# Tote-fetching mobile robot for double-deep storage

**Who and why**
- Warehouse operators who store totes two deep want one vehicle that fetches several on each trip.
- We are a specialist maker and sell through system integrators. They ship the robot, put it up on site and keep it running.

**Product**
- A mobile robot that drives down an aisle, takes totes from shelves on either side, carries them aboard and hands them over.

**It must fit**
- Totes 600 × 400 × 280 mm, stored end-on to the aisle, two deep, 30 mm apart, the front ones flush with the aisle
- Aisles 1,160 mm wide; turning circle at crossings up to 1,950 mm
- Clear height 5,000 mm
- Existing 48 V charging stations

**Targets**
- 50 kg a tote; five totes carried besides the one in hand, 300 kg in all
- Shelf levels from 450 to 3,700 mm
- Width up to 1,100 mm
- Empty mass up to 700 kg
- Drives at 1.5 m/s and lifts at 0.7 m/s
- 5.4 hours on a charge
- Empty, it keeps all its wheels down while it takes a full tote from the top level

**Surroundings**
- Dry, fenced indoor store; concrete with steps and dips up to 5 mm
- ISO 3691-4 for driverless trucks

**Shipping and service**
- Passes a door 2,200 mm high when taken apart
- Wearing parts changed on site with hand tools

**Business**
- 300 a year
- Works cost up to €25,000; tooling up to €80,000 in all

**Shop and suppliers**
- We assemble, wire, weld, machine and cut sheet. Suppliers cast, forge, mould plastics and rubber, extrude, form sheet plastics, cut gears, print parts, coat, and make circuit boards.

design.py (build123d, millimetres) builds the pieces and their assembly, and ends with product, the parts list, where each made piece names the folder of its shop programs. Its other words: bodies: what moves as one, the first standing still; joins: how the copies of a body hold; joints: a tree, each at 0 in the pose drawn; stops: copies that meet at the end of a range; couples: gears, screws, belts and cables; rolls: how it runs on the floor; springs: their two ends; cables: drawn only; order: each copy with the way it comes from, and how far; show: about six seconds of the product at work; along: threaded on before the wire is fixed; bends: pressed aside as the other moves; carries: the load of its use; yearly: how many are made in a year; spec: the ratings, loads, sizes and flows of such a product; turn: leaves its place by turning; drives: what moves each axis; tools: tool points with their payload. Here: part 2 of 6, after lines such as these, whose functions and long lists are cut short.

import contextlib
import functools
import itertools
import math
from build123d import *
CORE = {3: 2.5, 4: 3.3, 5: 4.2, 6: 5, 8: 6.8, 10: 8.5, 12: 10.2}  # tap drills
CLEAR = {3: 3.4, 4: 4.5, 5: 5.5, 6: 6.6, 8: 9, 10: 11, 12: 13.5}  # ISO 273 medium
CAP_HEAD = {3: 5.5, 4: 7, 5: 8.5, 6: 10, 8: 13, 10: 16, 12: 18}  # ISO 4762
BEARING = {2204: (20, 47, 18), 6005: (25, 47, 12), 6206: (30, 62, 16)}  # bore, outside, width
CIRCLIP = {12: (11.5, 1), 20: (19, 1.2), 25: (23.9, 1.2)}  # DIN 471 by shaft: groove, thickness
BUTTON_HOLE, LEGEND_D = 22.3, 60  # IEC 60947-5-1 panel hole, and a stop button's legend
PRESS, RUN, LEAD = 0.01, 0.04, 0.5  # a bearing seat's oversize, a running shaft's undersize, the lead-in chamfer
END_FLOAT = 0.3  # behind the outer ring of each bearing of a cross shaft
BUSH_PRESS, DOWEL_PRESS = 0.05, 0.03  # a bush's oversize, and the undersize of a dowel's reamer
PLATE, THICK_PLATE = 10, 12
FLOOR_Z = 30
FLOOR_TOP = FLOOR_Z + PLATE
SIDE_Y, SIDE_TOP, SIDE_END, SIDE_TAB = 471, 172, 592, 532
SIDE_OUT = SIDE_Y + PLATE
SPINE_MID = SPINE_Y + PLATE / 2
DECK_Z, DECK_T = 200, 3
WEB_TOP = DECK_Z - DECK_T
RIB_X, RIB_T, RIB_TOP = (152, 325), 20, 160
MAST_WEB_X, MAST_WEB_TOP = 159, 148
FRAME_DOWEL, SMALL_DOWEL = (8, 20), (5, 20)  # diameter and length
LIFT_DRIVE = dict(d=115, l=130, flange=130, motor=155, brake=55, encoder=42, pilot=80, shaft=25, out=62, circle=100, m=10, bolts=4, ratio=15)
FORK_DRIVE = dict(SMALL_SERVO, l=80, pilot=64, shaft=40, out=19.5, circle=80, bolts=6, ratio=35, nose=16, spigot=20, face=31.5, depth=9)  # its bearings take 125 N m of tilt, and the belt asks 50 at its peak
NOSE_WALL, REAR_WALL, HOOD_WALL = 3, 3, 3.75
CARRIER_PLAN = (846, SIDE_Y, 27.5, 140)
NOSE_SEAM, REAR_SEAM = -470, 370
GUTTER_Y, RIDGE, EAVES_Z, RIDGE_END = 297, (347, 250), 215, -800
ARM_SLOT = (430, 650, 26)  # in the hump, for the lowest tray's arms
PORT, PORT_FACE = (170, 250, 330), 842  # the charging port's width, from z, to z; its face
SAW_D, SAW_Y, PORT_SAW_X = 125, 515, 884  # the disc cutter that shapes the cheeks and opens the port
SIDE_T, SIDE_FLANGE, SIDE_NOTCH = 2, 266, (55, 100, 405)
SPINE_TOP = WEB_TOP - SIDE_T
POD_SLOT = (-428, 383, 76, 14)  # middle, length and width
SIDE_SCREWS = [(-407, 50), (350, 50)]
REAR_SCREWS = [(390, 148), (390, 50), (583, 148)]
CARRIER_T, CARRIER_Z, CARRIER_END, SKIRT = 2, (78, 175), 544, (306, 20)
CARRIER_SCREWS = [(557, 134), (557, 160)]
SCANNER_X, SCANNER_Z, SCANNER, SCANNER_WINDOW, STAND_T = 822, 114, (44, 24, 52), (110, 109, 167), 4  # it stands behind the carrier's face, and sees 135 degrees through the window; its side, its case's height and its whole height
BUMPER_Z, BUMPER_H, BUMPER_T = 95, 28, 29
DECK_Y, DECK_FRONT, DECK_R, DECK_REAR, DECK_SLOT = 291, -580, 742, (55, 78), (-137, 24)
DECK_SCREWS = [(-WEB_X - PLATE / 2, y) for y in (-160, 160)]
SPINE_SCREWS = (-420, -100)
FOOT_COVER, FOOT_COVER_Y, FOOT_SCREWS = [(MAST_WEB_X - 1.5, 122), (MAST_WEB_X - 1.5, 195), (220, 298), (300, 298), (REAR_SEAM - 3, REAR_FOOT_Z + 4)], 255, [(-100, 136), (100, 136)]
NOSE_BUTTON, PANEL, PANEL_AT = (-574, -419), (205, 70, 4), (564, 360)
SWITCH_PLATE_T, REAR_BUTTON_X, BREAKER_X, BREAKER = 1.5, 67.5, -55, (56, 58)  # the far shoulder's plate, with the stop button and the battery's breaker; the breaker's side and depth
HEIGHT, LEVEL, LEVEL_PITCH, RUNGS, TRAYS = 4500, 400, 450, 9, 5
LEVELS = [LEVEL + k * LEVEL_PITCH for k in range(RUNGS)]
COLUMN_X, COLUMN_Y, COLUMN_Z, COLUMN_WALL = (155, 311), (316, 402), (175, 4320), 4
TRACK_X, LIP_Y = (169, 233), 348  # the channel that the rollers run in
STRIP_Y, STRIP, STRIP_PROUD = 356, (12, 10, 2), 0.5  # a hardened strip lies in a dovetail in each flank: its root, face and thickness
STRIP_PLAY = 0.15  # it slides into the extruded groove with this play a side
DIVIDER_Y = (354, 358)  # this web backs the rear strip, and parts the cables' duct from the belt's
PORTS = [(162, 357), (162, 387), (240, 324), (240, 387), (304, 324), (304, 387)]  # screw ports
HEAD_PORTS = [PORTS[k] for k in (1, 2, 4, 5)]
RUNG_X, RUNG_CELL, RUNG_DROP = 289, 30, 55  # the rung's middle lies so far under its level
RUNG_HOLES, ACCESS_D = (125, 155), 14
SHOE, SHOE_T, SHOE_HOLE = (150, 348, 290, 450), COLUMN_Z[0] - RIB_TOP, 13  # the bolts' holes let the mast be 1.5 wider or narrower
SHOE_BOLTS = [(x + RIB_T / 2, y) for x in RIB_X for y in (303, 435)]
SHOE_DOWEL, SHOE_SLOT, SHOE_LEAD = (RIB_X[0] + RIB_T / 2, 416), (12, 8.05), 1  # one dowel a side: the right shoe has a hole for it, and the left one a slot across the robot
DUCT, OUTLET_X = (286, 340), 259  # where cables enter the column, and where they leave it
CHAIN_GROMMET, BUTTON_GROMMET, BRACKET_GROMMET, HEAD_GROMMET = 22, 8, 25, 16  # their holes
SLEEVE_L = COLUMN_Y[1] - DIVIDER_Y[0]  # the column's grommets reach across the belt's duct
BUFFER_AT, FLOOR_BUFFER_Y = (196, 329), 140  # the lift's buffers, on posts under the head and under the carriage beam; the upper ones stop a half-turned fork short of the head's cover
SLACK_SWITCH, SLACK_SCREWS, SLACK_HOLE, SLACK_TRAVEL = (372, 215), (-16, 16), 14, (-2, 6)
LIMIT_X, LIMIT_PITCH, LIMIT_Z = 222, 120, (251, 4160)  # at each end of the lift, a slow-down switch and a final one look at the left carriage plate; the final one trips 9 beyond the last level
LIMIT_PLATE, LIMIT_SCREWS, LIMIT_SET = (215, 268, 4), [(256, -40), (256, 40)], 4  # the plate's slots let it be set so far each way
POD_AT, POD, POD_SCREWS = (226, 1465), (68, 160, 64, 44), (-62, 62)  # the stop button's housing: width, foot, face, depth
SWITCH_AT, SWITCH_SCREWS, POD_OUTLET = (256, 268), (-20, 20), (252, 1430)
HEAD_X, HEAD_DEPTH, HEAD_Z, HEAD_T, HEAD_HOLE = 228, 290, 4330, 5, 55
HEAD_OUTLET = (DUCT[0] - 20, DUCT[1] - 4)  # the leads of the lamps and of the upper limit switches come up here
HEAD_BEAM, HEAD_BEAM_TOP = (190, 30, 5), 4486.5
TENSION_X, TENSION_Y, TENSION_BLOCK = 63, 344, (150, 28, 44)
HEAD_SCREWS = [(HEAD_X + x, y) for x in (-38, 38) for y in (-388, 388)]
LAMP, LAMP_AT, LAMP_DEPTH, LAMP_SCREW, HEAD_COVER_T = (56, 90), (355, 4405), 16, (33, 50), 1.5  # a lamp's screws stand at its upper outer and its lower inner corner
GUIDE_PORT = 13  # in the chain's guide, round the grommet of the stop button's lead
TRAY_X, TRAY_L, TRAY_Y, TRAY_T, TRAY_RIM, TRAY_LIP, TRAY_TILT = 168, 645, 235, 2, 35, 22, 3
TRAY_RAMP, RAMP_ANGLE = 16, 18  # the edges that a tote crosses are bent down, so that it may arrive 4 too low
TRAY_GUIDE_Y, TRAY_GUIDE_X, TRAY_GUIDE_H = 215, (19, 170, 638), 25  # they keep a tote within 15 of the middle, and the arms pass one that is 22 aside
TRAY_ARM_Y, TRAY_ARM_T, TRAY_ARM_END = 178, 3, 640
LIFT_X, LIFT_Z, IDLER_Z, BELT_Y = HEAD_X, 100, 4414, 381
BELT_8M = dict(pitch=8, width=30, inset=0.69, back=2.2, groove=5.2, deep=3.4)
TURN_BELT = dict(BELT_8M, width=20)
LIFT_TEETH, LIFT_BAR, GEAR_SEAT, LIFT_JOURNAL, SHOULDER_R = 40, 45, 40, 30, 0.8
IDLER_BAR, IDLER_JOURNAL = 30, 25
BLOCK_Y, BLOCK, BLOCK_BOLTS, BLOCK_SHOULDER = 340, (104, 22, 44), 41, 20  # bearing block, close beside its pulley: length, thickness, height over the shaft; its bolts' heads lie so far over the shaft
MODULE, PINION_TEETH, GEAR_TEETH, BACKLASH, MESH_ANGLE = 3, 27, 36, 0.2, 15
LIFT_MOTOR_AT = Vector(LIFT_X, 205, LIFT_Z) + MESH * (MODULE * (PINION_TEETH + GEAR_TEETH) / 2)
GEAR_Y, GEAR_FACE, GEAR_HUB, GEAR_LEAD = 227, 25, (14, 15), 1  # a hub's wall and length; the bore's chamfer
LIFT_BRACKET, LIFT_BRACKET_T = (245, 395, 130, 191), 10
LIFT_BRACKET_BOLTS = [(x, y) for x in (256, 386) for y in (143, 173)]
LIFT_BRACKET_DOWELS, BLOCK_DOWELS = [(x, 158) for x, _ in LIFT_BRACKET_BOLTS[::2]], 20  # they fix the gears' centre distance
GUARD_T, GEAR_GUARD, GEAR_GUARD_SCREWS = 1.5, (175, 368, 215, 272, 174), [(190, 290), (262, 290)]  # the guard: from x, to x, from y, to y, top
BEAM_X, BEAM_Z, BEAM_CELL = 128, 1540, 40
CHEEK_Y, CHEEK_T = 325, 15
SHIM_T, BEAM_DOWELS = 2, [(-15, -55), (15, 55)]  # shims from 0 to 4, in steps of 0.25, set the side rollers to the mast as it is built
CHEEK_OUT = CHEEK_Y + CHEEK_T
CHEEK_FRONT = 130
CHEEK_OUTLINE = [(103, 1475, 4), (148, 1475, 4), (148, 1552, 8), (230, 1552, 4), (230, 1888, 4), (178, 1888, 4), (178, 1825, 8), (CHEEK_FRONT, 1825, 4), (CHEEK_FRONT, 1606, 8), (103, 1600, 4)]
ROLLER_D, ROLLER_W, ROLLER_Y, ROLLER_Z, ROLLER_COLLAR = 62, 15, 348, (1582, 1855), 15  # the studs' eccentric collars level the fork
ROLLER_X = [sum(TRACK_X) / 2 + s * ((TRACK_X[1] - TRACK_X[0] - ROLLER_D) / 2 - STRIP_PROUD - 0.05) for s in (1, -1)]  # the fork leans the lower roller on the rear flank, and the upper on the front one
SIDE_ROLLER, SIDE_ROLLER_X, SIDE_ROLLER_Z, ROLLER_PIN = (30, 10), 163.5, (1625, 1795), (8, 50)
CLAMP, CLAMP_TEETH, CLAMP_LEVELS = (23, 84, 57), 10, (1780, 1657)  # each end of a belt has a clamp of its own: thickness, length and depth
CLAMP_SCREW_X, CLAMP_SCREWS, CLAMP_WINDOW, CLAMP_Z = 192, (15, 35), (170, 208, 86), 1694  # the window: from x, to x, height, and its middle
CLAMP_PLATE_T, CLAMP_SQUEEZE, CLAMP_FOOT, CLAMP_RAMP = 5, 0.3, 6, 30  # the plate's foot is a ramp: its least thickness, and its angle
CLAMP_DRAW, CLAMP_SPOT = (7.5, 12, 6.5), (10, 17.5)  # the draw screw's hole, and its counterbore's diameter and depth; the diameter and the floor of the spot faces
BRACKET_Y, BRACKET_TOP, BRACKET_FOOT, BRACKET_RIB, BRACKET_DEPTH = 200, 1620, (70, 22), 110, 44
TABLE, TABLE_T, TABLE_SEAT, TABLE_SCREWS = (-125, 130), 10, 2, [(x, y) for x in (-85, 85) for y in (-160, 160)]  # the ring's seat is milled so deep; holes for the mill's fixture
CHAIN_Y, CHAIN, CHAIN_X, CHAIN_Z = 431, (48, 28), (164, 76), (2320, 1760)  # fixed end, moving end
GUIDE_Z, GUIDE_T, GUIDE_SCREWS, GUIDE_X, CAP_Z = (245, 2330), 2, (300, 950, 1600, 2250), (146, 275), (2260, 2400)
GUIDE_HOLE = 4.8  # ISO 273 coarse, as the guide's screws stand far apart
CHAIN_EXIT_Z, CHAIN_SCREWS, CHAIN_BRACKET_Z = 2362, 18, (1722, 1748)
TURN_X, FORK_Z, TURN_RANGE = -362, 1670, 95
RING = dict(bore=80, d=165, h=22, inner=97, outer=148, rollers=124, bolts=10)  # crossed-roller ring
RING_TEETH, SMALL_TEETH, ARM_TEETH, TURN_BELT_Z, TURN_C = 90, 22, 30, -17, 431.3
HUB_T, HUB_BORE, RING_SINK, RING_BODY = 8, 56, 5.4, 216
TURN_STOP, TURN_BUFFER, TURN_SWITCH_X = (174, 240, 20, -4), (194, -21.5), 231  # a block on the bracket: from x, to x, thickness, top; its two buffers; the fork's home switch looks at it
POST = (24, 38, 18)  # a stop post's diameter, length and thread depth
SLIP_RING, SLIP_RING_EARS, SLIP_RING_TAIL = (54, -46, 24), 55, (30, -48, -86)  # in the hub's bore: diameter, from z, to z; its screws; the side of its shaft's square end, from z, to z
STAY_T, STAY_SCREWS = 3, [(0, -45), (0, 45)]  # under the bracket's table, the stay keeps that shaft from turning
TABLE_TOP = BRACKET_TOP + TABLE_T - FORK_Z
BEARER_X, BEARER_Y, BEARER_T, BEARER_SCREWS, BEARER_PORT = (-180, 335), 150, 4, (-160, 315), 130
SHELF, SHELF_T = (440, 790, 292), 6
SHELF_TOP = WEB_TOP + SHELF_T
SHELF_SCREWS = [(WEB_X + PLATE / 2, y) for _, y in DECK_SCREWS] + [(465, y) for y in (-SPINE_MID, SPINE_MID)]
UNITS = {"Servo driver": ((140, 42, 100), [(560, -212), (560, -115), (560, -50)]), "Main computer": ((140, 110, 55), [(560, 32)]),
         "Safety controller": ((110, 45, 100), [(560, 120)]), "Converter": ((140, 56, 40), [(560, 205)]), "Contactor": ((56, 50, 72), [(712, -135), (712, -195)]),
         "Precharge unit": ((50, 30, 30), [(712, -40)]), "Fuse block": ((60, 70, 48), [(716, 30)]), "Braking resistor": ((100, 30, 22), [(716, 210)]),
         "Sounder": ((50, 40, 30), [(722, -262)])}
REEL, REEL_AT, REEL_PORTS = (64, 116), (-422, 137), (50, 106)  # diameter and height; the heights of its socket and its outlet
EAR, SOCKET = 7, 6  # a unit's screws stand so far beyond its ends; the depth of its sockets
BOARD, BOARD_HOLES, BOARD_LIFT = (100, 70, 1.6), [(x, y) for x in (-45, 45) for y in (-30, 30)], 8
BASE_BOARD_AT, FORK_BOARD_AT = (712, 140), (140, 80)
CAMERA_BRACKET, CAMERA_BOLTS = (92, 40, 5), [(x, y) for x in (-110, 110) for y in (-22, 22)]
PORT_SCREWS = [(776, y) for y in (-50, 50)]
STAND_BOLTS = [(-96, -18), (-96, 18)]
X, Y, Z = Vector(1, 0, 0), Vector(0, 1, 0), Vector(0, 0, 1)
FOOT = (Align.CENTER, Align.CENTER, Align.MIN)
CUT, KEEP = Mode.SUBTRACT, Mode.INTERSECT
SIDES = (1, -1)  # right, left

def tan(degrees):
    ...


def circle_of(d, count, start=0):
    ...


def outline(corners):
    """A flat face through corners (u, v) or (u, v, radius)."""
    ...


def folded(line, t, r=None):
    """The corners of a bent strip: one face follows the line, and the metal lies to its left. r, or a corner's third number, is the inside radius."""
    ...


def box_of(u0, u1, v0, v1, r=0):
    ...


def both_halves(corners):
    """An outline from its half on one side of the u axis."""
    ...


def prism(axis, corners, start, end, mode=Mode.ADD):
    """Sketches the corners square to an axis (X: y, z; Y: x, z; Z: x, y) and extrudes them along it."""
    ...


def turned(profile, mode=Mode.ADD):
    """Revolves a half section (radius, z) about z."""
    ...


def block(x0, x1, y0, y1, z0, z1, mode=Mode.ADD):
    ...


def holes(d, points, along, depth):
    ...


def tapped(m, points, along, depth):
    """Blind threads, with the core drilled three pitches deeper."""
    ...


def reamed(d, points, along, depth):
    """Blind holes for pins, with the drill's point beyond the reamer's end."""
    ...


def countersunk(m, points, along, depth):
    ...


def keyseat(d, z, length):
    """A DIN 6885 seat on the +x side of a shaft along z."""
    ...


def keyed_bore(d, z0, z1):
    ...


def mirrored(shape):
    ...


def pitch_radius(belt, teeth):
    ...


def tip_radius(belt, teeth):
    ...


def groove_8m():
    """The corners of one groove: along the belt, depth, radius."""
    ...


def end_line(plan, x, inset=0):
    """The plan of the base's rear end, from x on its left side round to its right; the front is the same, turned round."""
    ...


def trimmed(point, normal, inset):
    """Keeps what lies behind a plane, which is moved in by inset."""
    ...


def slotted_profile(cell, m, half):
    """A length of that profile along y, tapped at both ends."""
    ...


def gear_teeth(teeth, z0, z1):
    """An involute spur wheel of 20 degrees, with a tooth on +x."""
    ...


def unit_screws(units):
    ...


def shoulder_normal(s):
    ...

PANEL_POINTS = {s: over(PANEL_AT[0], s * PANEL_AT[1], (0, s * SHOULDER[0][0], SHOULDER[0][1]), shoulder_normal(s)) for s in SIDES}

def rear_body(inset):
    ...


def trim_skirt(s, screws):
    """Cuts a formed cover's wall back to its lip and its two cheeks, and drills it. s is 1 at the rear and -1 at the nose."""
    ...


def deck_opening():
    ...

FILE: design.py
def make_rear_cover():
    with BuildPart() as part:
        add(rear_body(0))
        block(REAR_SEAM, 900, -500, 500, FLOOR_Z, 400, KEEP)
        add(rear_body(REAR_WALL), mode=CUT)
        trim_skirt(1, REAR_SCREWS)
        for s in SIDES:
            y = s * (TRAY_ARM_Y - TRAY_ARM_T / 2)
            prism("Z", box_of(*ARM_SLOT[:2], y - ARM_SLOT[2] / 2, y + ARM_SLOT[2] / 2, ARM_SLOT[2] / 2), 250, 400, CUT)
            holes(BUTTON_HOLE, [PANEL_POINTS[s] + shoulder_normal(s) + X * x for x in ((REAR_BUTTON_X, BREAKER_X) if s > 0 else (0,))], -shoulder_normal(s), 6)
        prism("Z", box_of(PORT_SAW_X - SAW_D / 2, PORT_SAW_X + SAW_D / 2, -PORT[0] / 2 - 18, PORT[0] / 2 + 18, SAW_D / 2), *PORT[1:], CUT)
    return part.part


def make_switch_plate():
    length, width, _ = PANEL
    with BuildPart() as part:
        with BuildSketch():
            SlotOverall(length, width)
        extrude(amount=SWITCH_PLATE_T)
        holes(LEGEND_D + 0.5, [(REAR_BUTTON_X, 0, 0)], Z, SWITCH_PLATE_T)
        holes(BUTTON_HOLE, [(BREAKER_X, 0, 0)], Z, SWITCH_PLATE_T)
    return part.part


def make_right_side_cover():
    gutter, ridge, eaves, hem = (GUTTER_Y - DECK_T, WEB_TOP, 3), (*RIDGE, 8), (SIDE_OUT + SIDE_T, EAVES_Z, 8), (SIDE_OUT + SIDE_T, FLOOR_Z)
    fall = Vector(0, eaves[0] - ridge[0], eaves[1] - ridge[1]).normalized()
    roof = lambda y: (y, ridge[1] + (y - ridge[0]) * fall.Z / fall.Y)
    slope = Plane((0, *gutter[:2]), x_dir=X, z_dir=(0, -1, 1))
    run = math.dist(gutter[:2], ridge[:2])
    with BuildPart() as part:
        prism("X", folded([hem, eaves, ridge, gutter, (SIDE_FLANGE, WEB_TOP)], SIDE_T), NOSE_SEAM + 1, SIDE_NOTCH[0])
        prism("X", folded([hem, eaves, ridge, (ridge[0] - 14, ridge[1] - 14)], SIDE_T), SIDE_NOTCH[0], SIDE_NOTCH[1])
        prism("X", folded([hem, eaves, roof(SIDE_NOTCH[2])], SIDE_T), SIDE_NOTCH[1], REAR_SEAM - 1)
        with BuildSketch(slope):  # the inner slope runs out toward the column
            add(outline([(SIDE_NOTCH[0], 8), (SIDE_NOTCH[1], run - 14 * math.sqrt(2)), (SIDE_NOTCH[0], run - 14 * math.sqrt(2))]))
        extrude(amount=-SIDE_T)
        with BuildSketch(Plane((POD_SLOT[0], *roof(POD_SLOT[1])), x_dir=X, z_dir=X.cross(fall))):
            SlotOverall(*POD_SLOT[2:])
        extrude(amount=-SIDE_T, mode=CUT)
        holes(CLEAR[5], [(x, SIDE_OUT, z) for x, z in SIDE_SCREWS], Y, SIDE_T)
        holes(CLEAR[6], [(x, SPINE_MID, SPINE_TOP) for x in SPINE_SCREWS], Z, SIDE_T)
    return part.part


def make_left_side_cover():
    return mirrored(make_right_side_cover())


def make_deck_plate():
    front = deck_opening()[2:]
    slot = [BRACKET_Y + s * DECK_SLOT[1] / 2 for s in SIDES]
    half = [(front[0][0] + 1, DECK_Y, 11), (DECK_REAR[0], DECK_Y, 3), (DECK_REAR[0], slot[0], 3), (DECK_SLOT[0], slot[0], 6), (DECK_SLOT[0], slot[1], 6), (DECK_REAR[1], slot[1], 3)]
    with BuildPart() as part:
        prism("Z", [(front[1][0] + 1.4, 0, front[1][2])] + both_halves(half), WEB_TOP, DECK_Z)
        holes(CLEAR[5], [(x, y, DECK_Z) for x, y in DECK_SCREWS + [(x, s * SPINE_MID) for s in SIDES for x in SPINE_SCREWS]], -Z, DECK_T)
    return part.part


def make_foot_cover():
    with BuildPart() as part:
        prism("Y", folded(FOOT_COVER[::-1], 1.5, 8), -FOOT_COVER_Y, FOOT_COVER_Y)
        holes(CLEAR[5], [(MAST_WEB_X, y, z) for y, z in FOOT_SCREWS], -X, 1.5)
    return part.part


def radial_cut(radius, half_width, z0, z1):
    """An opening through the curved end, with edges square to the sheet."""
    spread = half_width / math.sqrt(radius ** 2 - half_width ** 2)
    return both_halves([(radius - 150, (radius - 150) * spread), (radius + 20, (radius + 20) * spread)]), z0, z1


def make_bumper_carrier():
    line = [(*c[:2], c[2] - CARRIER_T) if len(c) > 2 else c for c in end_line(CARRIER_PLAN, CARRIER_END)]
    with BuildPart() as part:
        prism("Z", folded(line, CARRIER_T), SKIRT[1], CARRIER_Z[0])
        prism("Z", *radial_cut(CARRIER_PLAN[0], SKIRT[0], SKIRT[1], CARRIER_Z[0]), KEEP)
        prism("Z", folded(line, CARRIER_T), *CARRIER_Z)
        prism("Z", *radial_cut(CARRIER_PLAN[0], SCANNER_WINDOW[0] / 2, *SCANNER_WINDOW[1:]), CUT)
        for s in SIDES:
            holes(CLEAR[5], [(x, s * SIDE_Y, z) for x, z in CARRIER_SCREWS], -Y * s, CARRIER_T)
        holes(8, [(CARRIER_END + 30, -SIDE_Y, BUMPER_Z)], Y, CARRIER_T)  # for the safety edge's lead
    return part.part


# ---------------------------------------------------------------- carriers of the electrics
def make_electronics_plate():
    with BuildPart() as part:
        prism("Z", box_of(*SHELF[:2], -SHELF[2], SHELF[2], 10), WEB_TOP, SHELF_TOP)
        prism("Z", box_of(655, 770, -105, -70, 10), WEB_TOP, SHELF_TOP, CUT)  # cables pass here
        holes(CLEAR[5], [(x, y, SHELF_TOP) for x, y in SHELF_SCREWS], -Z, SHELF_T)
        holes(4, [(x, y, SHELF_TOP) for x, y in unit_screws(UNITS) + PORT_SCREWS], -Z, SHELF_T)
        holes(3, [(BASE_BOARD_AT[0] + x, BASE_BOARD_AT[1] + y, SHELF_TOP) for x, y in BOARD_HOLES], -Z, SHELF_T)
    return part.part


def make_camera_bracket():  # carries the floor camera and the deck's rear edge
    x, y, t = CAMERA_BRACKET
    with BuildPart() as part:
        prism("Y", folded([(-x - 30, FLOOR_TOP), (-x + t, FLOOR_TOP), (-x + t, WEB_TOP - t), (x - t, WEB_TOP - t), (x - t, FLOOR_TOP), (x + 30, FLOOR_TOP)], t), -y, y)
        holes(CLEAR[6], [(u, v, FLOOR_TOP) for u, v in CAMERA_BOLTS], Z, t)
        holes(4, [(s * (30 + EAR), 0, WEB_TOP) for s in SIDES], -Z, t)
    return part.part


def make_scanner_stand():
    with BuildPart() as part:
        prism("Y", folded([(-110, FLOOR_TOP), (-65, FLOOR_TOP), (-65, SCANNER_Z - STAND_T), (14, SCANNER_Z - STAND_T)], STAND_T), -38, 38)
        holes(CLEAR[6], [(x, y, FLOOR_TOP) for x, y in STAND_BOLTS], Z, STAND_T)
        holes(4, [(0, s * (SCANNER[0] / 2 + EAR), SCANNER_Z) for s in SIDES], -Z, STAND_T)
    return part.part


def make_base_board():
    with BuildPart() as part:
        with BuildSketch():
            RectangleRounded(*BOARD[:2], 3)
            with Locations(*BOARD_HOLES):
                Circle(1.6, mode=CUT)
        extrude(amount=BOARD[2])
    return part.part


def make_fork_board():
    return make_base_board()


# ================================================================ mast
def dovetail(x, way):
    """The groove for a strip in the flank at x, from its inner edge to its outer one; way leads into the metal."""
    root, face, t = STRIP
    depth = t - STRIP_PROUD
    half = [(x, (root - (root - face) * depth / t) / 2 + STRIP_PLAY), (x + way * depth, root / 2 + STRIP_PLAY)]
    return [(u, STRIP_Y - v) for u, v in half] + [(u, STRIP_Y + v) for u, v in half[::-1]]


def column_section():
    """The right column's outline and hollows: a roller channel that opens inward, a duct for the cables, and one for the belt's way down."""
    (x0, x1), (y0, y1), w = COLUMN_X, COLUMN_Y, COLUMN_WALL
    outer = [(x0, LIP_Y, 3), (TRACK_X[0], LIP_Y, 1), *dovetail(TRACK_X[0], -1), (TRACK_X[0], y1 - w, 1), (TRACK_X[1], y1 - w, 1), *dovetail(TRACK_X[1], 1)[::-1],
             (TRACK_X[1], y0, 2), (x1, y0, 3), (x1, y1, 3), (x0, y1, 10)]
    a, b, low, high, boss, (near, far) = TRACK_X[1] + w, x1 - w, PORTS[2][1], PORTS[3][1], 7, DIVIDER_Y
    cables = [(a + 10, y0 + w, 1), (b - 10, y0 + w, 1), (b - 10, low + boss, 4), (b, low + boss, 1), (b, near, 1), (a + 6, near, 2), (a, near - 9, 2), (a, low + boss, 1), (a + 10, low + boss, 4)]
    belt = [(a + 6, far, 2), (b, far, 1), (b, high - boss, 1), (b - 10, high - boss, 4), (b - 10, y1 - w, 1), (a + 10, y1 - w, 1), (a + 10, high - boss, 4), (a, high - boss, 1), (a, far + 9, 2)]
    return outer, [cables, belt, box_of(x0 + w, TRACK_X[0] - w, PORTS[0][1] + boss, PORTS[1][1] - boss, 1)]


RUNG_SCREWS = [level - RUNG_DROP + k * RUNG_CELL for level in LEVELS for k in (-1, 0, 1)]


def column():
    outer, hollows = column_section()
    (y0, y1), w = COLUMN_Y, COLUMN_WALL
    with BuildPart() as part:
        prism("Z", outer, *COLUMN_Z)
        for hollow in hollows:
            prism("Z", hollow, *COLUMN_Z, CUT)
        holes(CORE[8], [(x, y, COLUMN_Z[0]) for x, y in PORTS], Z, COLUMN_Z[1] - COLUMN_Z[0])
        holes(8, [(x, y, COLUMN_Z[0]) for x, y in PORTS], Z, 28)
        holes(8, [(x, y, COLUMN_Z[1]) for x, y in HEAD_PORTS], -Z, 28)
        holes(CLEAR[8], [(RUNG_X, y0, z) for z in RUNG_SCREWS], Y, w)
        holes(ACCESS_D, [(RUNG_X, y1, z) for z in RUNG_SCREWS], -Y, SLEEVE_L)
        holes(SLACK_HOLE, [(COLUMN_X[1], *SLACK_SWITCH)], -X, w)
        holes(4, [(COLUMN_X[1], SLACK_SWITCH[0], SLACK_SWITCH[1] + z) for z in SLACK_SCREWS], -X, w)
        holes(4, [(POD_AT[0], y1, POD_AT[1] + z) for z in POD_SCREWS], -Y, w)
        holes(BUTTON_GROMMET, [(POD_OUTLET[0], y1, POD_OUTLET[1])], -Y, SLEEVE_L)
    return part.part


def make_right_column():
    with BuildPart() as part:
        add(column())
        holes(4, [(OUTLET_X, COLUMN_Y[1], z) for z in GUIDE_SCREWS], -Y, COLUMN_WALL)
        holes(CHAIN_GROMMET, [(OUTLET_X, COLUMN_Y[1], CHAIN_EXIT_Z)], -Y, SLEEVE_L)
    return part.part


def make_left_column():
    with BuildPart() as part:
        add(column())
        holes(4, [(SWITCH_AT[0], COLUMN_Y[1], SWITCH_AT[1] + z) for z in SWITCH_SCREWS], -Y, COLUMN_WALL)
        holes(BUTTON_GROMMET, [(SWITCH_AT[0], COLUMN_Y[1], SWITCH_AT[1])], -Y, SLEEVE_L)
        holes(4, [(x, COLUMN_Y[0], level + z) for level in LIMIT_Z for x, z in LIMIT_SCREWS], Y, COLUMN_WALL)
        mirror(about=Plane.XZ, mode=Mode.REPLACE)
    return part.part


def make_limit_switch_plate():
    x0, x1, t = LIMIT_PLATE
    with BuildPart() as part:
        prism("Y", box_of(x0, x1, -LIMIT_PITCH / 2 - 10, LIMIT_PITCH / 2 + 10, 3), 0, t)
        holes(8, [(LIMIT_X, 0, s * LIMIT_PITCH / 2) for s in SIDES], Y, t)
        with BuildSketch(Plane.XZ):
            with Locations(*LIMIT_SCREWS):
                SlotCenterToCenter(2 * LIMIT_SET, CLEAR[4], rotation=90)
        extrude(amount=-t, mode=CUT)
    return part.part


def make_rung():
    with BuildPart() as part:
        slotted_profile(RUNG_CELL, 8, COLUMN_Y[0])
        holes(CLEAR[6], [(-RUNG_CELL / 2, s * y, k * RUNG_CELL) for s in SIDES for y in RUNG_HOLES for k in (-1, 0, 1)], X, RUNG_CELL)
    return part.part


def belt_windows(z0, z1, y1):
    for s in SIDES:
        x = LIFT_X + s * (pitch_radius(BELT_8M, LIFT_TEETH) - 2.5)
        prism("Z", box_of(x - 7, x + 7, BELT_Y - 20, y1, 3), z0, z1, CUT)


def mast_shoe():
    with BuildPart() as part:
        prism("Z", box_of(*SHOE, 5), RIB_TOP, COLUMN_Z[0])
        belt_windows(RIB_TOP, COLUMN_Z[0], BELT_Y + 20)
        prism("Z", box_of(DUCT[0] - 22, DUCT[0] + 12, DUCT[1] - 10, DIVIDER_Y[0] - 4, 6), RIB_TOP, COLUMN_Z[0], CUT)
        countersunk(8, [(x, y, RIB_TOP) for x, y in PORTS], Z, SHOE_T)
        holes(SHOE_HOLE, [(x, y, RIB_TOP) for x, y in SHOE_BOLTS], Z, SHOE_T)
    return part.part


def make_right_mast_shoe():
    r = FRAME_DOWEL[0] / 2
    with BuildPart() as part:
        add(mast_shoe())
        holes(2 * r, [(*SHOE_DOWEL, RIB_TOP)], Z, SHOE_T)
        with Locations((*SHOE_DOWEL, RIB_TOP)):
            Cone(r + SHOE_LEAD, r, SHOE_LEAD, align=FOOT, mode=CUT)
    return part.part


def make_left_mast_shoe():
    with BuildPart() as part:
        add(mast_shoe())
        with BuildSketch(Plane.XY.offset(RIB_TOP)):
            with Locations(SHOE_DOWEL):
                SlotOverall(*SHOE_SLOT, rotation=90)
        extrude(amount=SHOE_T, mode=CUT)
        chamfer(part.edges(Select.LAST).group_by(Axis.Z)[0], SHOE_LEAD)
        mirror(about=Plane.XZ, mode=Mode.REPLACE)
    return part.part


def make_right_head_plate():
    """The head's end, with a foot that is bent in over the column."""
    x0, x1, y, top = HEAD_X - HEAD_DEPTH / 2, HEAD_X + HEAD_DEPTH / 2, COLUMN_Y[1], COLUMN_Z[1]
    with BuildPart() as part:
        prism("Y", box_of(x0, x1, HEAD_Z + 6, HEIGHT, 20), y, y + HEAD_T)
        prism("X", folded([(COLUMN_Y[0] - 2, top), (y + HEAD_T, top), (y + HEAD_T, HEAD_Z + 20)], HEAD_T), COLUMN_X[0] - 5, COLUMN_X[1] + 3)
        holes(HEAD_HOLE, [(HEAD_X, y, IDLER_Z)], Y, HEAD_T)
        for s in SIDES:  # the belt passes through the foot and its bend
            x = LIFT_X + s * (pitch_radius(BELT_8M, LIFT_TEETH) - 2.5)
            block(x - 7, x + 7, BELT_Y - 20, y + HEAD_T, top, top + 2 * HEAD_T + 4, CUT)
        holes(HEAD_GROMMET, [(*HEAD_OUTLET, top)], Z, HEAD_T)
        holes(CLEAR[8], [(u, v, top) for u, v in [*HEAD_PORTS, BUFFER_AT]], Z, HEAD_T)
    return part.part


def make_left_head_plate():
    return mirrored(make_right_head_plate())


TENSION_SCREW = (10, 90)  # threaded to its head; the four let the axle down by 25, which is 50 of slack in a belt
TENSION_SCREWS = [(HEAD_X + x, s * TENSION_Y) for s in SIDES for x in (-TENSION_X, TENSION_X)]


def make_head_beam():
    width, leg, t = HEAD_BEAM
    x0, x1, top = HEAD_X - width / 2, HEAD_X + width / 2, HEAD_BEAM_TOP
    with BuildPart() as part:
        prism("Y", folded([(x1, top - leg), (x1, top), (x0, top), (x0, top - leg)], t), -COLUMN_Y[1], COLUMN_Y[1])
        holes(CLEAR[10], [(x, y, top) for x, y in TENSION_SCREWS], -Z, t)
        holes(ACCESS_D, [(x, s * y, top) for s in SIDES for x, y in [*HEAD_PORTS, BUFFER_AT]], -Z, t)
        holes(5, [(x, y, top) for x, y in HEAD_SCREWS], -Z, t)
    return part.part


LAMP_SCREWS = [(s * (LAMP_AT[0] + k * LAMP_SCREW[0]), LAMP_AT[1] + k * LAMP_SCREW[1]) for s in SIDES for k in SIDES]


def make_head_cover():
    x0, x1, t = HEAD_X - HEAD_DEPTH / 2, HEAD_X + HEAD_DEPTH / 2, HEAD_COVER_T
    with BuildPart() as part:
        line = [(x1 - 16, HEAD_Z), (x1, HEAD_Z + 16, 4), (x1, HEIGHT, 18.5), (x0, HEIGHT, 18.5), (x0, HEAD_Z + 16, 4), (x0 + 16, HEAD_Z)]
        prism("Y", folded(line, t), 1 - COLUMN_Y[1], COLUMN_Y[1] - 1)
        holes(22, [(x, y, HEIGHT) for x, y in TENSION_SCREWS], -Z, t)
        holes(CLEAR[5], [(x, y, HEIGHT) for x, y in HEAD_SCREWS], -Z, t)
        holes(CLEAR[4], [(x0, y, z) for y, z in LAMP_SCREWS], X, HEAD_DEPTH)
        for y in (LAMP_AT[0], -LAMP_AT[0]):
            prism("X", box_of(y - LAMP[0] / 2, y + LAMP[0] / 2, LAMP_AT[1] - LAMP[1] / 2, LAMP_AT[1] + LAMP[1] / 2, 6), x0, x1, CUT)
    return part.part


def make_button_housing():
    """A wedge on the column's side; z points away from the column."""
    width, foot, face, depth = POD
    with BuildPart() as part:
        prism("X", [(-foot / 2, 0), (foot / 2, 0), (foot / 2, 4), (face / 2, depth, 3), (-face / 2, depth, 3), (-foot / 2, 4)], -width / 2, width / 2)
        prism("X", [(-foot / 2 + 28, 0), (foot / 2 - 28, 0), (foot / 2 - 28, 20), (face / 2 - 2, depth - 3), (-face / 2 + 2, depth - 3), (-foot / 2 + 28, 20)], 3 - width / 2, width / 2 - 3, CUT)
        holes(BUTTON_HOLE, [(0, 0, depth)], -Z, 3)
        holes(CLEAR[4], [(0, y, 0) for y in POD_SCREWS], Z, depth)
        holes(9, [(0, y, 6) for y in POD_SCREWS], Z, depth)
    return part.part


# ---------------------------------------------------------------- trays
def make_tray():
    """Its origin is the middle of the front edge, on the face that the tote slides on."""
    t = TRAY_T
    with BuildPart() as part:
        prism("X", folded([(-TRAY_Y, TRAY_RIM), (-TRAY_Y, -t), (TRAY_Y, -t), (TRAY_Y, TRAY_RIM)], t), 22, TRAY_L - 4)
        prism("Y", [(0, 12), (22, 12), (52, TRAY_RIM), (0, TRAY_RIM)], -TRAY_Y, TRAY_Y, CUT)  # lead-in for the tote
        prism("Y", folded([(t, -TRAY_LIP), (t, -t - TRAY_RAMP * tan(RAMP_ANGLE)), (t + TRAY_RAMP, -t), (TRAY_L, -t), (TRAY_L, TRAY_RIM)], t), 2 * t - TRAY_Y + 1, TRAY_Y - 2 * t - 1)
    return part.part


def make_tray_guide():  # it stands on edge inside the tray's rim, and runs out to the ramp's brow, which it carries while a tote tips over it
    x0, x1, x2 = TRAY_GUIDE_X
    with BuildPart() as part:
        prism("Z", folded([(x0, TRAY_Y - 4 * TRAY_T), (x1, TRAY_GUIDE_Y), (x2, TRAY_GUIDE_Y)], TRAY_T), -TRAY_GUIDE_H / 2, TRAY_GUIDE_H / 2)
    return part.part


def make_right_tray_arm():  # its origin is at the tray's front edge
    t, x0, y1 = TRAY_ARM_T, RUNG_X + RUNG_CELL / 2 - TRAY_X, TRAY_ARM_Y
    x1, low = TRAY_ARM_END - TRAY_X, -RUNG_DROP - 1.5 * RUNG_CELL + 2
    tilt = Location((0, 0, 0), (0, TRAY_TILT, 0))
    edge = lambda x: -x * tan(TRAY_TILT) - (TRAY_T + 2 * t) / math.cos(math.radians(TRAY_TILT))
    with BuildPart() as flange:
        prism("X", folded([(y1, -TRAY_T - 12), (y1, -TRAY_T), (y1 - 28, -TRAY_T)], t), x0 + 14, x1 - 6)
    with BuildPart() as part:
        prism("Y", [(x0 + 2 * t, low), (x0 + 30, low), (x1, edge(x1) - 9, 2), (x1, edge(x1) - 1), (x0 + 2 * t, edge(x0 + 2 * t) - 1)], y1 - t, y1)
        add(tilt * flange.part)
        prism("Z", folded([(x0 + 20, y1), (x0, y1), (x0, RUNG_HOLES[0] - 12)], t), low, edge(x0 + 20) - 1.5)
        holes(CLEAR[6], [(x0, y, -RUNG_DROP + k * RUNG_CELL) for y in RUNG_HOLES for k in SIDES], X, t)
    return part.part


def make_left_tray_arm():
    return mirrored(make_right_tray_arm())


# ---------------------------------------------------------------- lift drive
def shaft_end(bar, steps, end, r=0):
    """The half section of one end of a bar, from its first shoulder outward; a step is where it starts and its diameter, and r rounds its root."""
    half = []
    for z, d in steps:
        half += [(bar / 2, z - LEAD), (bar / 2 - LEAD, z), (d / 2, z, r)]
        bar = d
    return half + [(bar / 2, end - LEAD), (bar / 2 - LEAD, end), (0, end)]


def end_to_end(low, high):
    return [(c[0], -c[1], *c[2:]) for c in low[::-1]] + high


PULLEY_8M, PULLEY_8M_HUB = BELT_8M["width"] + 5, 14  # over its flanges; its hub's length, which points outward
LIFT_SHAFT_ENDS = {s: shaft_end(LIFT_BAR, [(y, GEAR_SEAT - RUN), (BLOCK_Y, LIFT_JOURNAL + PRESS)], BELT_Y + PULLEY_8M / 2 + PULLEY_8M_HUB + 1.5, SHOULDER_R) for s, y in zip(SIDES, (GEAR_Y, BLOCK_Y - 10))}
LIFT_SHAFT_PROFILE = end_to_end(LIFT_SHAFT_ENDS[-1], LIFT_SHAFT_ENDS[1])
LIFT_KEYS = [(LIFT_JOURNAL, BELT_Y + 8, 40), (LIFT_JOURNAL, -BELT_Y - 8, 40), (GEAR_SEAT, GEAR_Y + 22, 36)]  # shaft, middle, length
IDLER_AXLE_END = shaft_end(IDLER_BAR, [(BELT_Y - PULLEY_8M / 2, IDLER_JOURNAL + PRESS)], COLUMN_Y[1] - 0.5)

AXLE_GROOVE = (BELT_Y + PULLEY_8M / 2, BELT_Y + PULLEY_8M / 2 + CIRCLIP[IDLER_JOURNAL][1] + 0.1)


def make_lift_shaft():
    with BuildPart() as part:
        turned(LIFT_SHAFT_PROFILE)
        for key in LIFT_KEYS:
            keyseat(*key)
    return part.part


def make_idler_axle():
    with BuildPart() as part:
        turned(end_to_end(IDLER_AXLE_END, IDLER_AXLE_END))
        for s in SIDES:
            turned(box_of(CIRCLIP[IDLER_JOURNAL][0] / 2, IDLER_BAR, s * AXLE_GROOVE[0], s * AXLE_GROOVE[1]), CUT)
    return part.part


def gear_blank(teeth, bore):
    tip, r, end = MODULE * (teeth + 2) / 2, bore / 2, GEAR_FACE + GEAR_HUB[1]
    hub = r + GEAR_HUB[0]
    return [(r + GEAR_LEAD, 0), (tip, 0), (tip, GEAR_FACE), (hub, GEAR_FACE), (hub, end - LEAD), (hub - LEAD, end), (r + LEAD, end), (r, end - LEAD), (r, GEAR_LEAD)]


GEAR_SCREW_Z = GEAR_FACE + GEAR_HUB[1] / 2


def spur_gear(teeth, bore):
    hub = bore / 2 + GEAR_HUB[0]
    with BuildPart() as part:
        gear_teeth(teeth, 0, GEAR_FACE)
        turned([c for c in gear_blank(teeth, bore) if c[1] >= GEAR_FACE and c[0] <= hub] + [(bore / 2, GEAR_FACE)])
        keyed_bore(bore, 0, GEAR_FACE + GEAR_HUB[1])
        with Locations((0, 0, 0)):
            Cone(bore / 2 + GEAR_LEAD, bore / 2, GEAR_LEAD, align=FOOT, mode=CUT)
        holes(6, [(hub, 0, GEAR_SCREW_Z)], -X, hub)
    return part.part


def make_lift_gear():
    return spur_gear(GEAR_TEETH, GEAR_SEAT)


def make_lift_pinion():
    return spur_gear(PINION_TEETH, LIFT_DRIVE["shaft"])


BLOCK_OUTLINE = [(BLOCK[0] / 2, LIFT_Z - FLOOR_TOP, 2), (BLOCK[0] / 2, -BLOCK_SHOULDER, 2), (BLOCK_BOLTS - 9, -BLOCK_SHOULDER, 7), (BLOCK_BOLTS - 9, -BLOCK[2], 14)]
BLOCK_OUTLINE += [(-u, v, r) for u, v, r in BLOCK_OUTLINE[::-1]]


def make_bearing_block():  # z runs along the shaft, outward, and y down to the floor
    t, foot, (_, seat, width) = BLOCK[1], LIFT_Z - FLOOR_TOP, BEARING[6206]
    with BuildPart() as part:
        prism("Z", BLOCK_OUTLINE, 0, t)
        holes(seat, [(0, 0, 0)], Z, width + END_FLOAT)
        Cone(seat / 2 + LEAD, seat / 2, LEAD, align=FOOT, mode=CUT)
        holes(seat - 6, [(0, 0, 0)], Z, t)
        holes(CLEAR[10], [(s * BLOCK_BOLTS, -BLOCK_SHOULDER, t / 2) for s in SIDES], Y, BLOCK_SHOULDER + foot)
        holes(CAP_HEAD[10] + 1, [(s * BLOCK_BOLTS, -BLOCK_SHOULDER, t / 2) for s in SIDES], -Y, 8)  # spot faces
        reamed(FRAME_DOWEL[0], [(s * BLOCK_DOWELS, foot, t / 2) for s in SIDES], -Y, FRAME_DOWEL[1] / 2)
    return part.part


def make_lift_motor_bracket():
    x0, x1, toe, top = LIFT_BRACKET
    c, t = LIFT_MOTOR_AT, LIFT_BRACKET_T
    with BuildPart() as part:
        prism("X", folded([(toe, FLOOR_TOP), (c.Y + t, FLOOR_TOP), (c.Y + t, top)], t, 16), x0, x1)
        holes(LIFT_DRIVE["pilot"] + RUN, [c], Y, t)
        holes(LIFT_BAR + 5, [(LIFT_X, c.Y, LIFT_Z)], Y, t)  # the lift shaft passes its edge
        holes(CLEAR[10], [c + (u, 0, v) for u, v in circle_of(LIFT_DRIVE["circle"], 4, 45)], Y, t)
        holes(CLEAR[8], [(x, y, FLOOR_TOP) for x, y in LIFT_BRACKET_BOLTS], Z, t)
        holes(FRAME_DOWEL[0], [(x, y, FLOOR_TOP) for x, y in LIFT_BRACKET_DOWELS], Z, t)
    return part.part


def make_gear_guard():  # over the lift's gears, and across their open side
    (x0, x1, y0, y1, top), r = GEAR_GUARD, GEAR_SEAT / 2 + 3
    with BuildPart() as part:
        prism("X", folded([(y0, top), (y1, top), (y1, FLOOR_TOP), (y1 + 28, FLOOR_TOP)], GUARD_T), x0, x1)
        prism("Y", box_of(LIFT_X - r, LIFT_X + r, 0, LIFT_Z + r, r), y1 - 5, y1 + 30, CUT)  # it drops over the shaft
        prism("Y", box_of(RIB_X[1] - 3, x1 + 10, 0, FLOOR_TOP + 6, 2), y1 - 5, y1 + 30, CUT)
        holes(CLEAR[6], [(x, y, FLOOR_TOP) for x, y in GEAR_GUARD_SCREWS], Z, GUARD_T)
    return part.part


def make_tension_block():  # z runs along the axle, and y down
    length, t, height = TENSION_BLOCK
    with BuildPart() as part:
        prism("Z", box_of(-length / 2, length / 2, -height / 2, height / 2, 3), -t / 2, t / 2)
        holes(IDLER_BAR + RUN, [(0, 0, -t / 2)], Z, t)
        holes(10, [(s * TENSION_X, -height / 2, 0) for s in SIDES], Y, height)
        holes(6, [(0, -height / 2, 0)], Y, height / 2)
    return part.part


# ---------------------------------------------------------------- carriage
BRACKET_BOLTS = [(s * BRACKET_Y + y, BEAM_Z + k * BEAM_CELL) for s in SIDES for y in (-BRACKET_FOOT[1], BRACKET_FOOT[1]) for k in SIDES]
CLAMP_X = LIFT_X - tip_radius(BELT_8M, LIFT_TEETH)  # the belt's toothed side
CLAMP_BOLTS = [(level - CLAMP_SCREWS[0], level + s * CLAMP_SCREWS[1]) for s, level in zip(SIDES, CLAMP_LEVELS)]
BEAM_END = CHEEK_Y - SHIM_T
CHAIN_BRACKET_X = 141


def make_carriage_beam():
    with BuildPart() as part:
        slotted_profile(BEAM_CELL, 10, BEAM_END)
        holes(CLEAR[8], [(-BEAM_CELL / 2, y, z - BEAM_Z) for y, z in BRACKET_BOLTS], X, BEAM_CELL)
        for s in SIDES:  # dowels take the fork's moment into the carriage plates
            reamed(SMALL_DOWEL[0] - DOWEL_PRESS, [(x, s * BEAM_END, z) for x, z in BEAM_DOWELS], -Y * s, SMALL_DOWEL[1] / 2)
    return part.part


def make_carriage_shim():
    with BuildPart() as part:
        prism("Y", box_of(-BEAM_CELL / 2, BEAM_CELL / 2, -1.5 * BEAM_CELL, 1.5 * BEAM_CELL, 2), -SHIM_T / 2, SHIM_T / 2)
        holes(CLEAR[10], [(0, -SHIM_T / 2, k * BEAM_CELL) for k in (-1, 0, 1)], Y, SHIM_T)
        holes(SMALL_DOWEL[0] + 0.3, [(x, -SHIM_T / 2, z) for x, z in BEAM_DOWELS], Y, SHIM_T)
    return part.part


def make_carriage_plate():
    y, (x0, x1, window) = -CHEEK_T / 2, CLAMP_WINDOW
    with BuildPart() as part:
        prism("Y", CHEEK_OUTLINE, y, -y)
        for z in SIDE_ROLLER_Z:
            prism("Y", box_of(SIDE_ROLLER_X - SIDE_ROLLER[1] / 2 - 0.75, SIDE_ROLLER_X + SIDE_ROLLER[1] / 2 + 0.75, z - 18, z + 18, 3), y, -y, CUT)
        reamed(ROLLER_PIN[0] - DOWEL_PRESS, [(CHEEK_FRONT, 0, z) for z in SIDE_ROLLER_Z], X, ROLLER_PIN[1])
        holes(CLEAR[10], [(BEAM_X, y, BEAM_Z + k * BEAM_CELL) for k in (-1, 0, 1)], Y, CHEEK_T)
        holes(SMALL_DOWEL[0], [(BEAM_X + x, y, BEAM_Z + z) for x, z in BEAM_DOWELS], Y, CHEEK_T)
        holes(ROLLER_COLLAR, [(x, y, z) for x, z in zip(ROLLER_X, ROLLER_Z)], Y, CHEEK_T)
        prism("Y", box_of(x0, x1, CLAMP_Z - window / 2, CLAMP_Z + window / 2, 1), y, -y, CUT)  # the clamps go in here, onto the edges of the belt's ends
        holes(CLEAR[8], [(CLAMP_SCREW_X, y, z) for pair in CLAMP_BOLTS for z in pair], Y, CHEEK_T)
        holes(6, [(CHAIN_BRACKET_X, y, z) for z in CHAIN_BRACKET_Z], Y, CHEEK_T)
    return part.part


def belt_grip(belt, face, way, length):
    """Where a clamp's slot and its tooth grooves lie: the belt's toothed side is at face, and its teeth point along way."""
    count = int(length / belt["pitch"]) - 1
    return (face - way * belt["back"], face), face + way * (belt["deep"] - belt["groove"] / 2), [(k - (count - 1) / 2) * belt["pitch"] for k in range(count)]


CLAMP_SECTION = [(0, -CLAMP[1] / 2, 0.5), *[(v, (k - (CLAMP_TEETH - 1) / 2) * BELT_8M["pitch"] + u, r) for k in range(CLAMP_TEETH) for u, v, r in groove_8m()],
                 (0, CLAMP[1] / 2, 0.5), (CLAMP[0], CLAMP[1] / 2, 1), (CLAMP[0], -CLAMP[1] / 2, 1)]
CLAMP_HEEL = BELT_Y - BELT_8M["width"] / 2 - 1 - CHEEK_OUT
CLAMP_STEP = BELT_8M["back"] - CLAMP_SQUEEZE
CLAMP_BACK, CLAMP_RISE = -CLAMP_STEP - CLAMP_PLATE_T, CLAMP_FOOT + CLAMP[0] * tan(CLAMP_RAMP)
CLAMP_PLATE_SECTION = [(CLAMP_BACK, 0, 1), (CLAMP[0], 0, 1), (CLAMP[0], CLAMP_RISE, 0.5), (0, CLAMP_FOOT), (0, CLAMP_HEEL, 0.5), (-CLAMP_STEP, CLAMP_HEEL, 0.5), (-CLAMP_STEP, CLAMP[2], 1), (CLAMP_BACK, CLAMP[2], 1)]
CLAMP_LINE, CLAMP_HOLES = CLAMP_SCREW_X - CLAMP_X, [s * y for s in SIDES for y in CLAMP_SCREWS]


def make_lift_belt_clamp():  # ten HTD 8M grooves, good for 2250 N lastingly, so that either belt holds the full fork alone; z points out from the carriage plate
    d, floor = CLAMP_SPOT
    with BuildPart() as part:
        prism("Z", CLAMP_SECTION, 0, CLAMP[2])
        trimmed((0, 0, CLAMP_FOOT), (tan(CLAMP_RAMP), 0, -1), 0)
        holes(d, [(CLAMP_LINE, y, 0) for y in [0, *CLAMP_HOLES]], Z, floor)
        tapped(8, [(CLAMP_LINE, y, floor) for y in CLAMP_HOLES], Z, 20)
        tapped(6, [(CLAMP_LINE, 0, floor)], Z, 16)
    return part.part


def make_clamp_plate():  # a screw draws the toothed clamp down its ramp and against its heel, and so squeezes the belt's back on its upright
    hole, seat, depth = CLAMP_DRAW
    with BuildPart() as part:
        prism("Y", CLAMP_PLATE_SECTION, -CLAMP[1] / 2, CLAMP[1] / 2)
        holes(CLEAR[8], [(CLAMP_LINE, y, 0) for y in CLAMP_HOLES], Z, CLAMP_RISE)
        holes(hole, [(CLAMP_LINE, 0, 0)], Z, CLAMP_RISE)
        holes(seat, [(CLAMP_LINE, 0, 0)], Z, depth)
    return part.part


BEAM_FRONT = BEAM_X - BEAM_CELL / 2
BRACKET_PORTS = [(20, BRACKET_Y + PLATE / 2, BRACKET_TOP - 40), (TURN_X + BRACKET_RIB + PLATE / 2, 0, BRACKET_TOP - BRACKET_DEPTH / 2)]  # the fork's cables pass the right arm and the rear rib


def make_bracket_arm():  # its gusset dips through the deck's slot
    x0, x1, low = TURN_X + TABLE[0], BEAM_FRONT - PLATE, BEAM_Z - 1.5 * BEAM_CELL
    with BuildPart() as part:
        prism("Y", [(x0, BRACKET_TOP), (x0, BRACKET_TOP - BRACKET_DEPTH, 5), (DECK_SLOT[0] + 5, BRACKET_TOP - BRACKET_DEPTH, 30), (x1 - 35, low + 35, 30), (x1, low + 8), (x1, BRACKET_TOP - 8), (x1 - 8, BRACKET_TOP)], -PLATE / 2, PLATE / 2)
        holes(BRACKET_GROMMET, [(BRACKET_PORTS[0][0], -PLATE / 2, BRACKET_PORTS[0][2])], Y, PLATE)
    return part.part


def make_bracket_foot():
    with BuildPart() as part:
        prism("X", box_of(-BRACKET_FOOT[0] / 2, BRACKET_FOOT[0] / 2, BEAM_Z - 1.5 * BEAM_CELL, BRACKET_TOP, 5), -PLATE, 0)
        holes(8, [(0, y - BRACKET_Y, z) for y, z in BRACKET_BOLTS[:4]], -X, PLATE)
    return part.part


def make_bracket_rib():
    y = BRACKET_Y - PLATE / 2
    with BuildPart() as part:
        block(-PLATE / 2, PLATE / 2, -y, y, -BRACKET_DEPTH, 0)
        holes(BRACKET_GROMMET, [(-PLATE / 2, 0, BRACKET_PORTS[1][2] - BRACKET_TOP)], X, PLATE)
    return part.part


def make_bracket_table():  # the ring pulley's seat is milled and drilled after welding
    y, tongue = BRACKET_Y + PLATE / 2 + 8, TURN_STOP[2] / 2 + 12
    with BuildPart() as part:
        prism("Z", both_halves([(TABLE[0] - 8, y, 15), (TABLE[1], y, 15), (TABLE[1], 2 * tongue, 30), (TURN_STOP[1] + 8, tongue, 8)]), -TABLE_T, 0)
        holes(RING_BODY + 0.1, [(0, 0, 0)], -Z, TABLE_SEAT)
        holes(HUB_BORE + 4, [(0, 0, 0)], -Z, TABLE_T)
        holes(5, [(u, v, 0) for u, v in circle_of(RING["outer"], RING["bolts"])], -Z, TABLE_T)
        holes(CLEAR[10], [(u, v, 0) for u, v in TABLE_SCREWS], -Z, TABLE_T)
        holes(4, [(u, v, 0) for u, v in STAY_SCREWS], -Z, TABLE_T)
    return part.part


def make_slip_ring_stay():  # it holds the shaft's square end loosely, so that it loads no bearing
    side = SLIP_RING_TAIL[0] + 0.6
    with BuildPart() as part:
        with BuildSketch():
            RectangleRounded(side + 16, 2 * STAY_SCREWS[1][1] + 16, 5)
            RectangleRounded(side, side, 3, mode=CUT)
            with Locations(*STAY_SCREWS):
                Circle(CLEAR[4] / 2, mode=CUT)
        extrude(amount=STAY_T)
    return part.part


def make_turn_stop():
    x0, x1, t, top = TURN_STOP
    with BuildPart() as part:
        prism("Y", [(x0, TABLE_TOP), (x1, TABLE_TOP), (x1, top, 2), (x0, top, 2)], -t / 2, t / 2)
        holes(8, [(TURN_BUFFER[0], -t / 2, TURN_BUFFER[1])], Y, t)
    return part.part


# ---------------------------------------------------------------- cable chain
GUIDE_BACK, GUIDE_OUT = CHAIN_X[0] + CHAIN[1] / 2, CHAIN_Y + CHAIN[0] / 2 + 5
CHAIN_HOLES = [[(CHAIN_Y + s * CHAIN_SCREWS, z - 20) for s in SIDES] for z in CHAIN_Z]


def make_chain_guide():
    with BuildPart() as part:
        prism("Z", folded([(GUIDE_X[0], GUIDE_OUT - GUIDE_T), (GUIDE_BACK, GUIDE_OUT - GUIDE_T), (GUIDE_BACK, COLUMN_Y[1]), (GUIDE_X[1], COLUMN_Y[1])], GUIDE_T), *GUIDE_Z)
        holes(GUIDE_HOLE, [(OUTLET_X, COLUMN_Y[1], z) for z in GUIDE_SCREWS] + [(POD_AT[0], COLUMN_Y[1], POD_AT[1] + z) for z in POD_SCREWS], Y, GUIDE_T)
        holes(GUIDE_PORT, [(POD_OUTLET[0], COLUMN_Y[1], POD_OUTLET[1])], Y, GUIDE_T)
        holes(CLEAR[4], [(GUIDE_BACK, y, z) for y, z in CHAIN_HOLES[0]], X, GUIDE_T)
    return part.part


def make_chain_cap():
    front = CHAIN_X[0] - CHAIN[1] / 2 - 1.5
    with BuildPart() as part:
        prism("Y", folded([(GUIDE_BACK + 22, CAP_Z[1]), (front, CAP_Z[1]), (front, CAP_Z[0])], 1.5, 3), COLUMN_Y[1] + 2, GUIDE_OUT - GUIDE_T - 1)
        holes(CLEAR[4], [(front, y, z) for y, z in CHAIN_HOLES[0]], X, 1.5)
    return part.part


def make_chain_bracket():
    x = CHAIN_X[1] + CHAIN[1] / 2
    with BuildPart() as part:
        prism("Z", folded([(x, CHAIN_Y + CHAIN[0] / 2 + 3), (x, CHEEK_OUT), (CHAIN_BRACKET_X + 9, CHEEK_OUT)], 3), CHAIN_BRACKET_Z[0] - 12, CHAIN_BRACKET_Z[1] + 12)
        holes(CLEAR[6], [(CHAIN_BRACKET_X, CHEEK_OUT, z) for z in CHAIN_BRACKET_Z], Y, 3)
        holes(CLEAR[4], [(x, y, z) for y, z in CHAIN_HOLES[1]], X, 3)
    return part.part


# ================================================================ fork
RING_Z = (-HUB_T - RING["h"], -HUB_T)  # underside and top of the crossed-roller ring
TOOTH_BAND = (TURN_BELT_Z - TURN_BELT["width"] / 2 - 1, TURN_BELT_Z + TURN_BELT["width"] / 2 + 1)
RING_FOOT, RING_TIP = TABLE_TOP - TABLE_SEAT, tip_radius(TURN_BELT, RING_TEETH)
RING_OUTLINE = [(*tuple(Vector(RING_TIP - v, u).rotate(Axis.Z, 360 * k / RING_TEETH))[:2], r) for k in range(RING_TEETH) for u, v, r in groove_8m()]


def ring_pulley_profile(radius):
    seat, body, (low, top) = RING["d"] / 2, RING_BODY / 2, TOOTH_BAND
    return [(HUB_BORE / 2 + 2, RING_FOOT), (body - LEAD, RING_FOOT), (body, RING_FOOT + LEAD), (body, low), (radius, low), (radius, top), (seat + LEAD, top), (seat, top - LEAD),
            (seat, RING_Z[0]), (RING["rollers"] / 2 + 5, RING_Z[0]), (RING["rollers"] / 2 + 5, RING_Z[0] - 4), (HUB_BORE / 2 + 2, RING_Z[0] - 4)]


def make_ring_pulley():  # fixed to the bracket, with HTD 8M grooves, and the seat of the crossed-roller ring
    with BuildPart() as part:
        turned(ring_pulley_profile(RING_TIP + 1))
        prism("Z", RING_OUTLINE, RING_FOOT, 0, KEEP)
        holes(CLEAR[5], [(x, y, RING_Z[0]) for x, y in circle_of(RING["outer"], RING["bolts"])], -Z, RING_Z[0] - RING_FOOT)
    return part.part


HUB_SPIGOT = 70
FORK_HUB_PROFILE = [(HUB_BORE / 2 + 1, -HUB_T - 5), ((RING["bore"] - RUN) / 2 - LEAD, -HUB_T - 5), ((RING["bore"] - RUN) / 2, -HUB_T - 5 + LEAD), ((RING["bore"] - RUN) / 2, -HUB_T), (56, -HUB_T), (56, 0),
                    (HUB_SPIGOT / 2, 0), (HUB_SPIGOT / 2, 6 - LEAD), (HUB_SPIGOT / 2 - LEAD, 6), (HUB_BORE / 2 + 1, 6), (HUB_BORE / 2, 5), (HUB_BORE / 2, -HUB_T - 4)]


def make_fork_hub():
    with BuildPart() as part:
        turned(FORK_HUB_PROFILE)
        holes(CLEAR[5], [(x, y, 0) for x, y in circle_of(RING["inner"], RING["bolts"])], -Z, HUB_T)
    return part.part


TURN_MOTOR_BOLTS = circle_of(FORK_DRIVE["circle"], FORK_DRIVE["bolts"], 30)
BEARER_BOLTS = [(x, s * (BEARER_Y + 14)) for s in SIDES for x in BEARER_SCREWS]
BUFFERS = {"large": (36, 45, 8, 8), "lift": (50, 75, 10, 10)}  # diameter, height, thread, stud
TURN_POSTS = [tuple(Vector(TURN_BUFFER[0], s * (TURN_STOP[2] / 2 + BUFFERS["large"][1] + POST[0] / 2)).rotate(Axis.Z, s * (TURN_RANGE + 1)))[:2] for s in SIDES]  # they meet the buffers a degree beyond the range
REEL_SCREWS = [(REEL_AT[0], REEL_AT[1] + s * (REEL[0] / 2 + EAR)) for s in SIDES]
SLIP_RING_SCREWS = [(0, s * SLIP_RING_EARS) for s in SIDES]
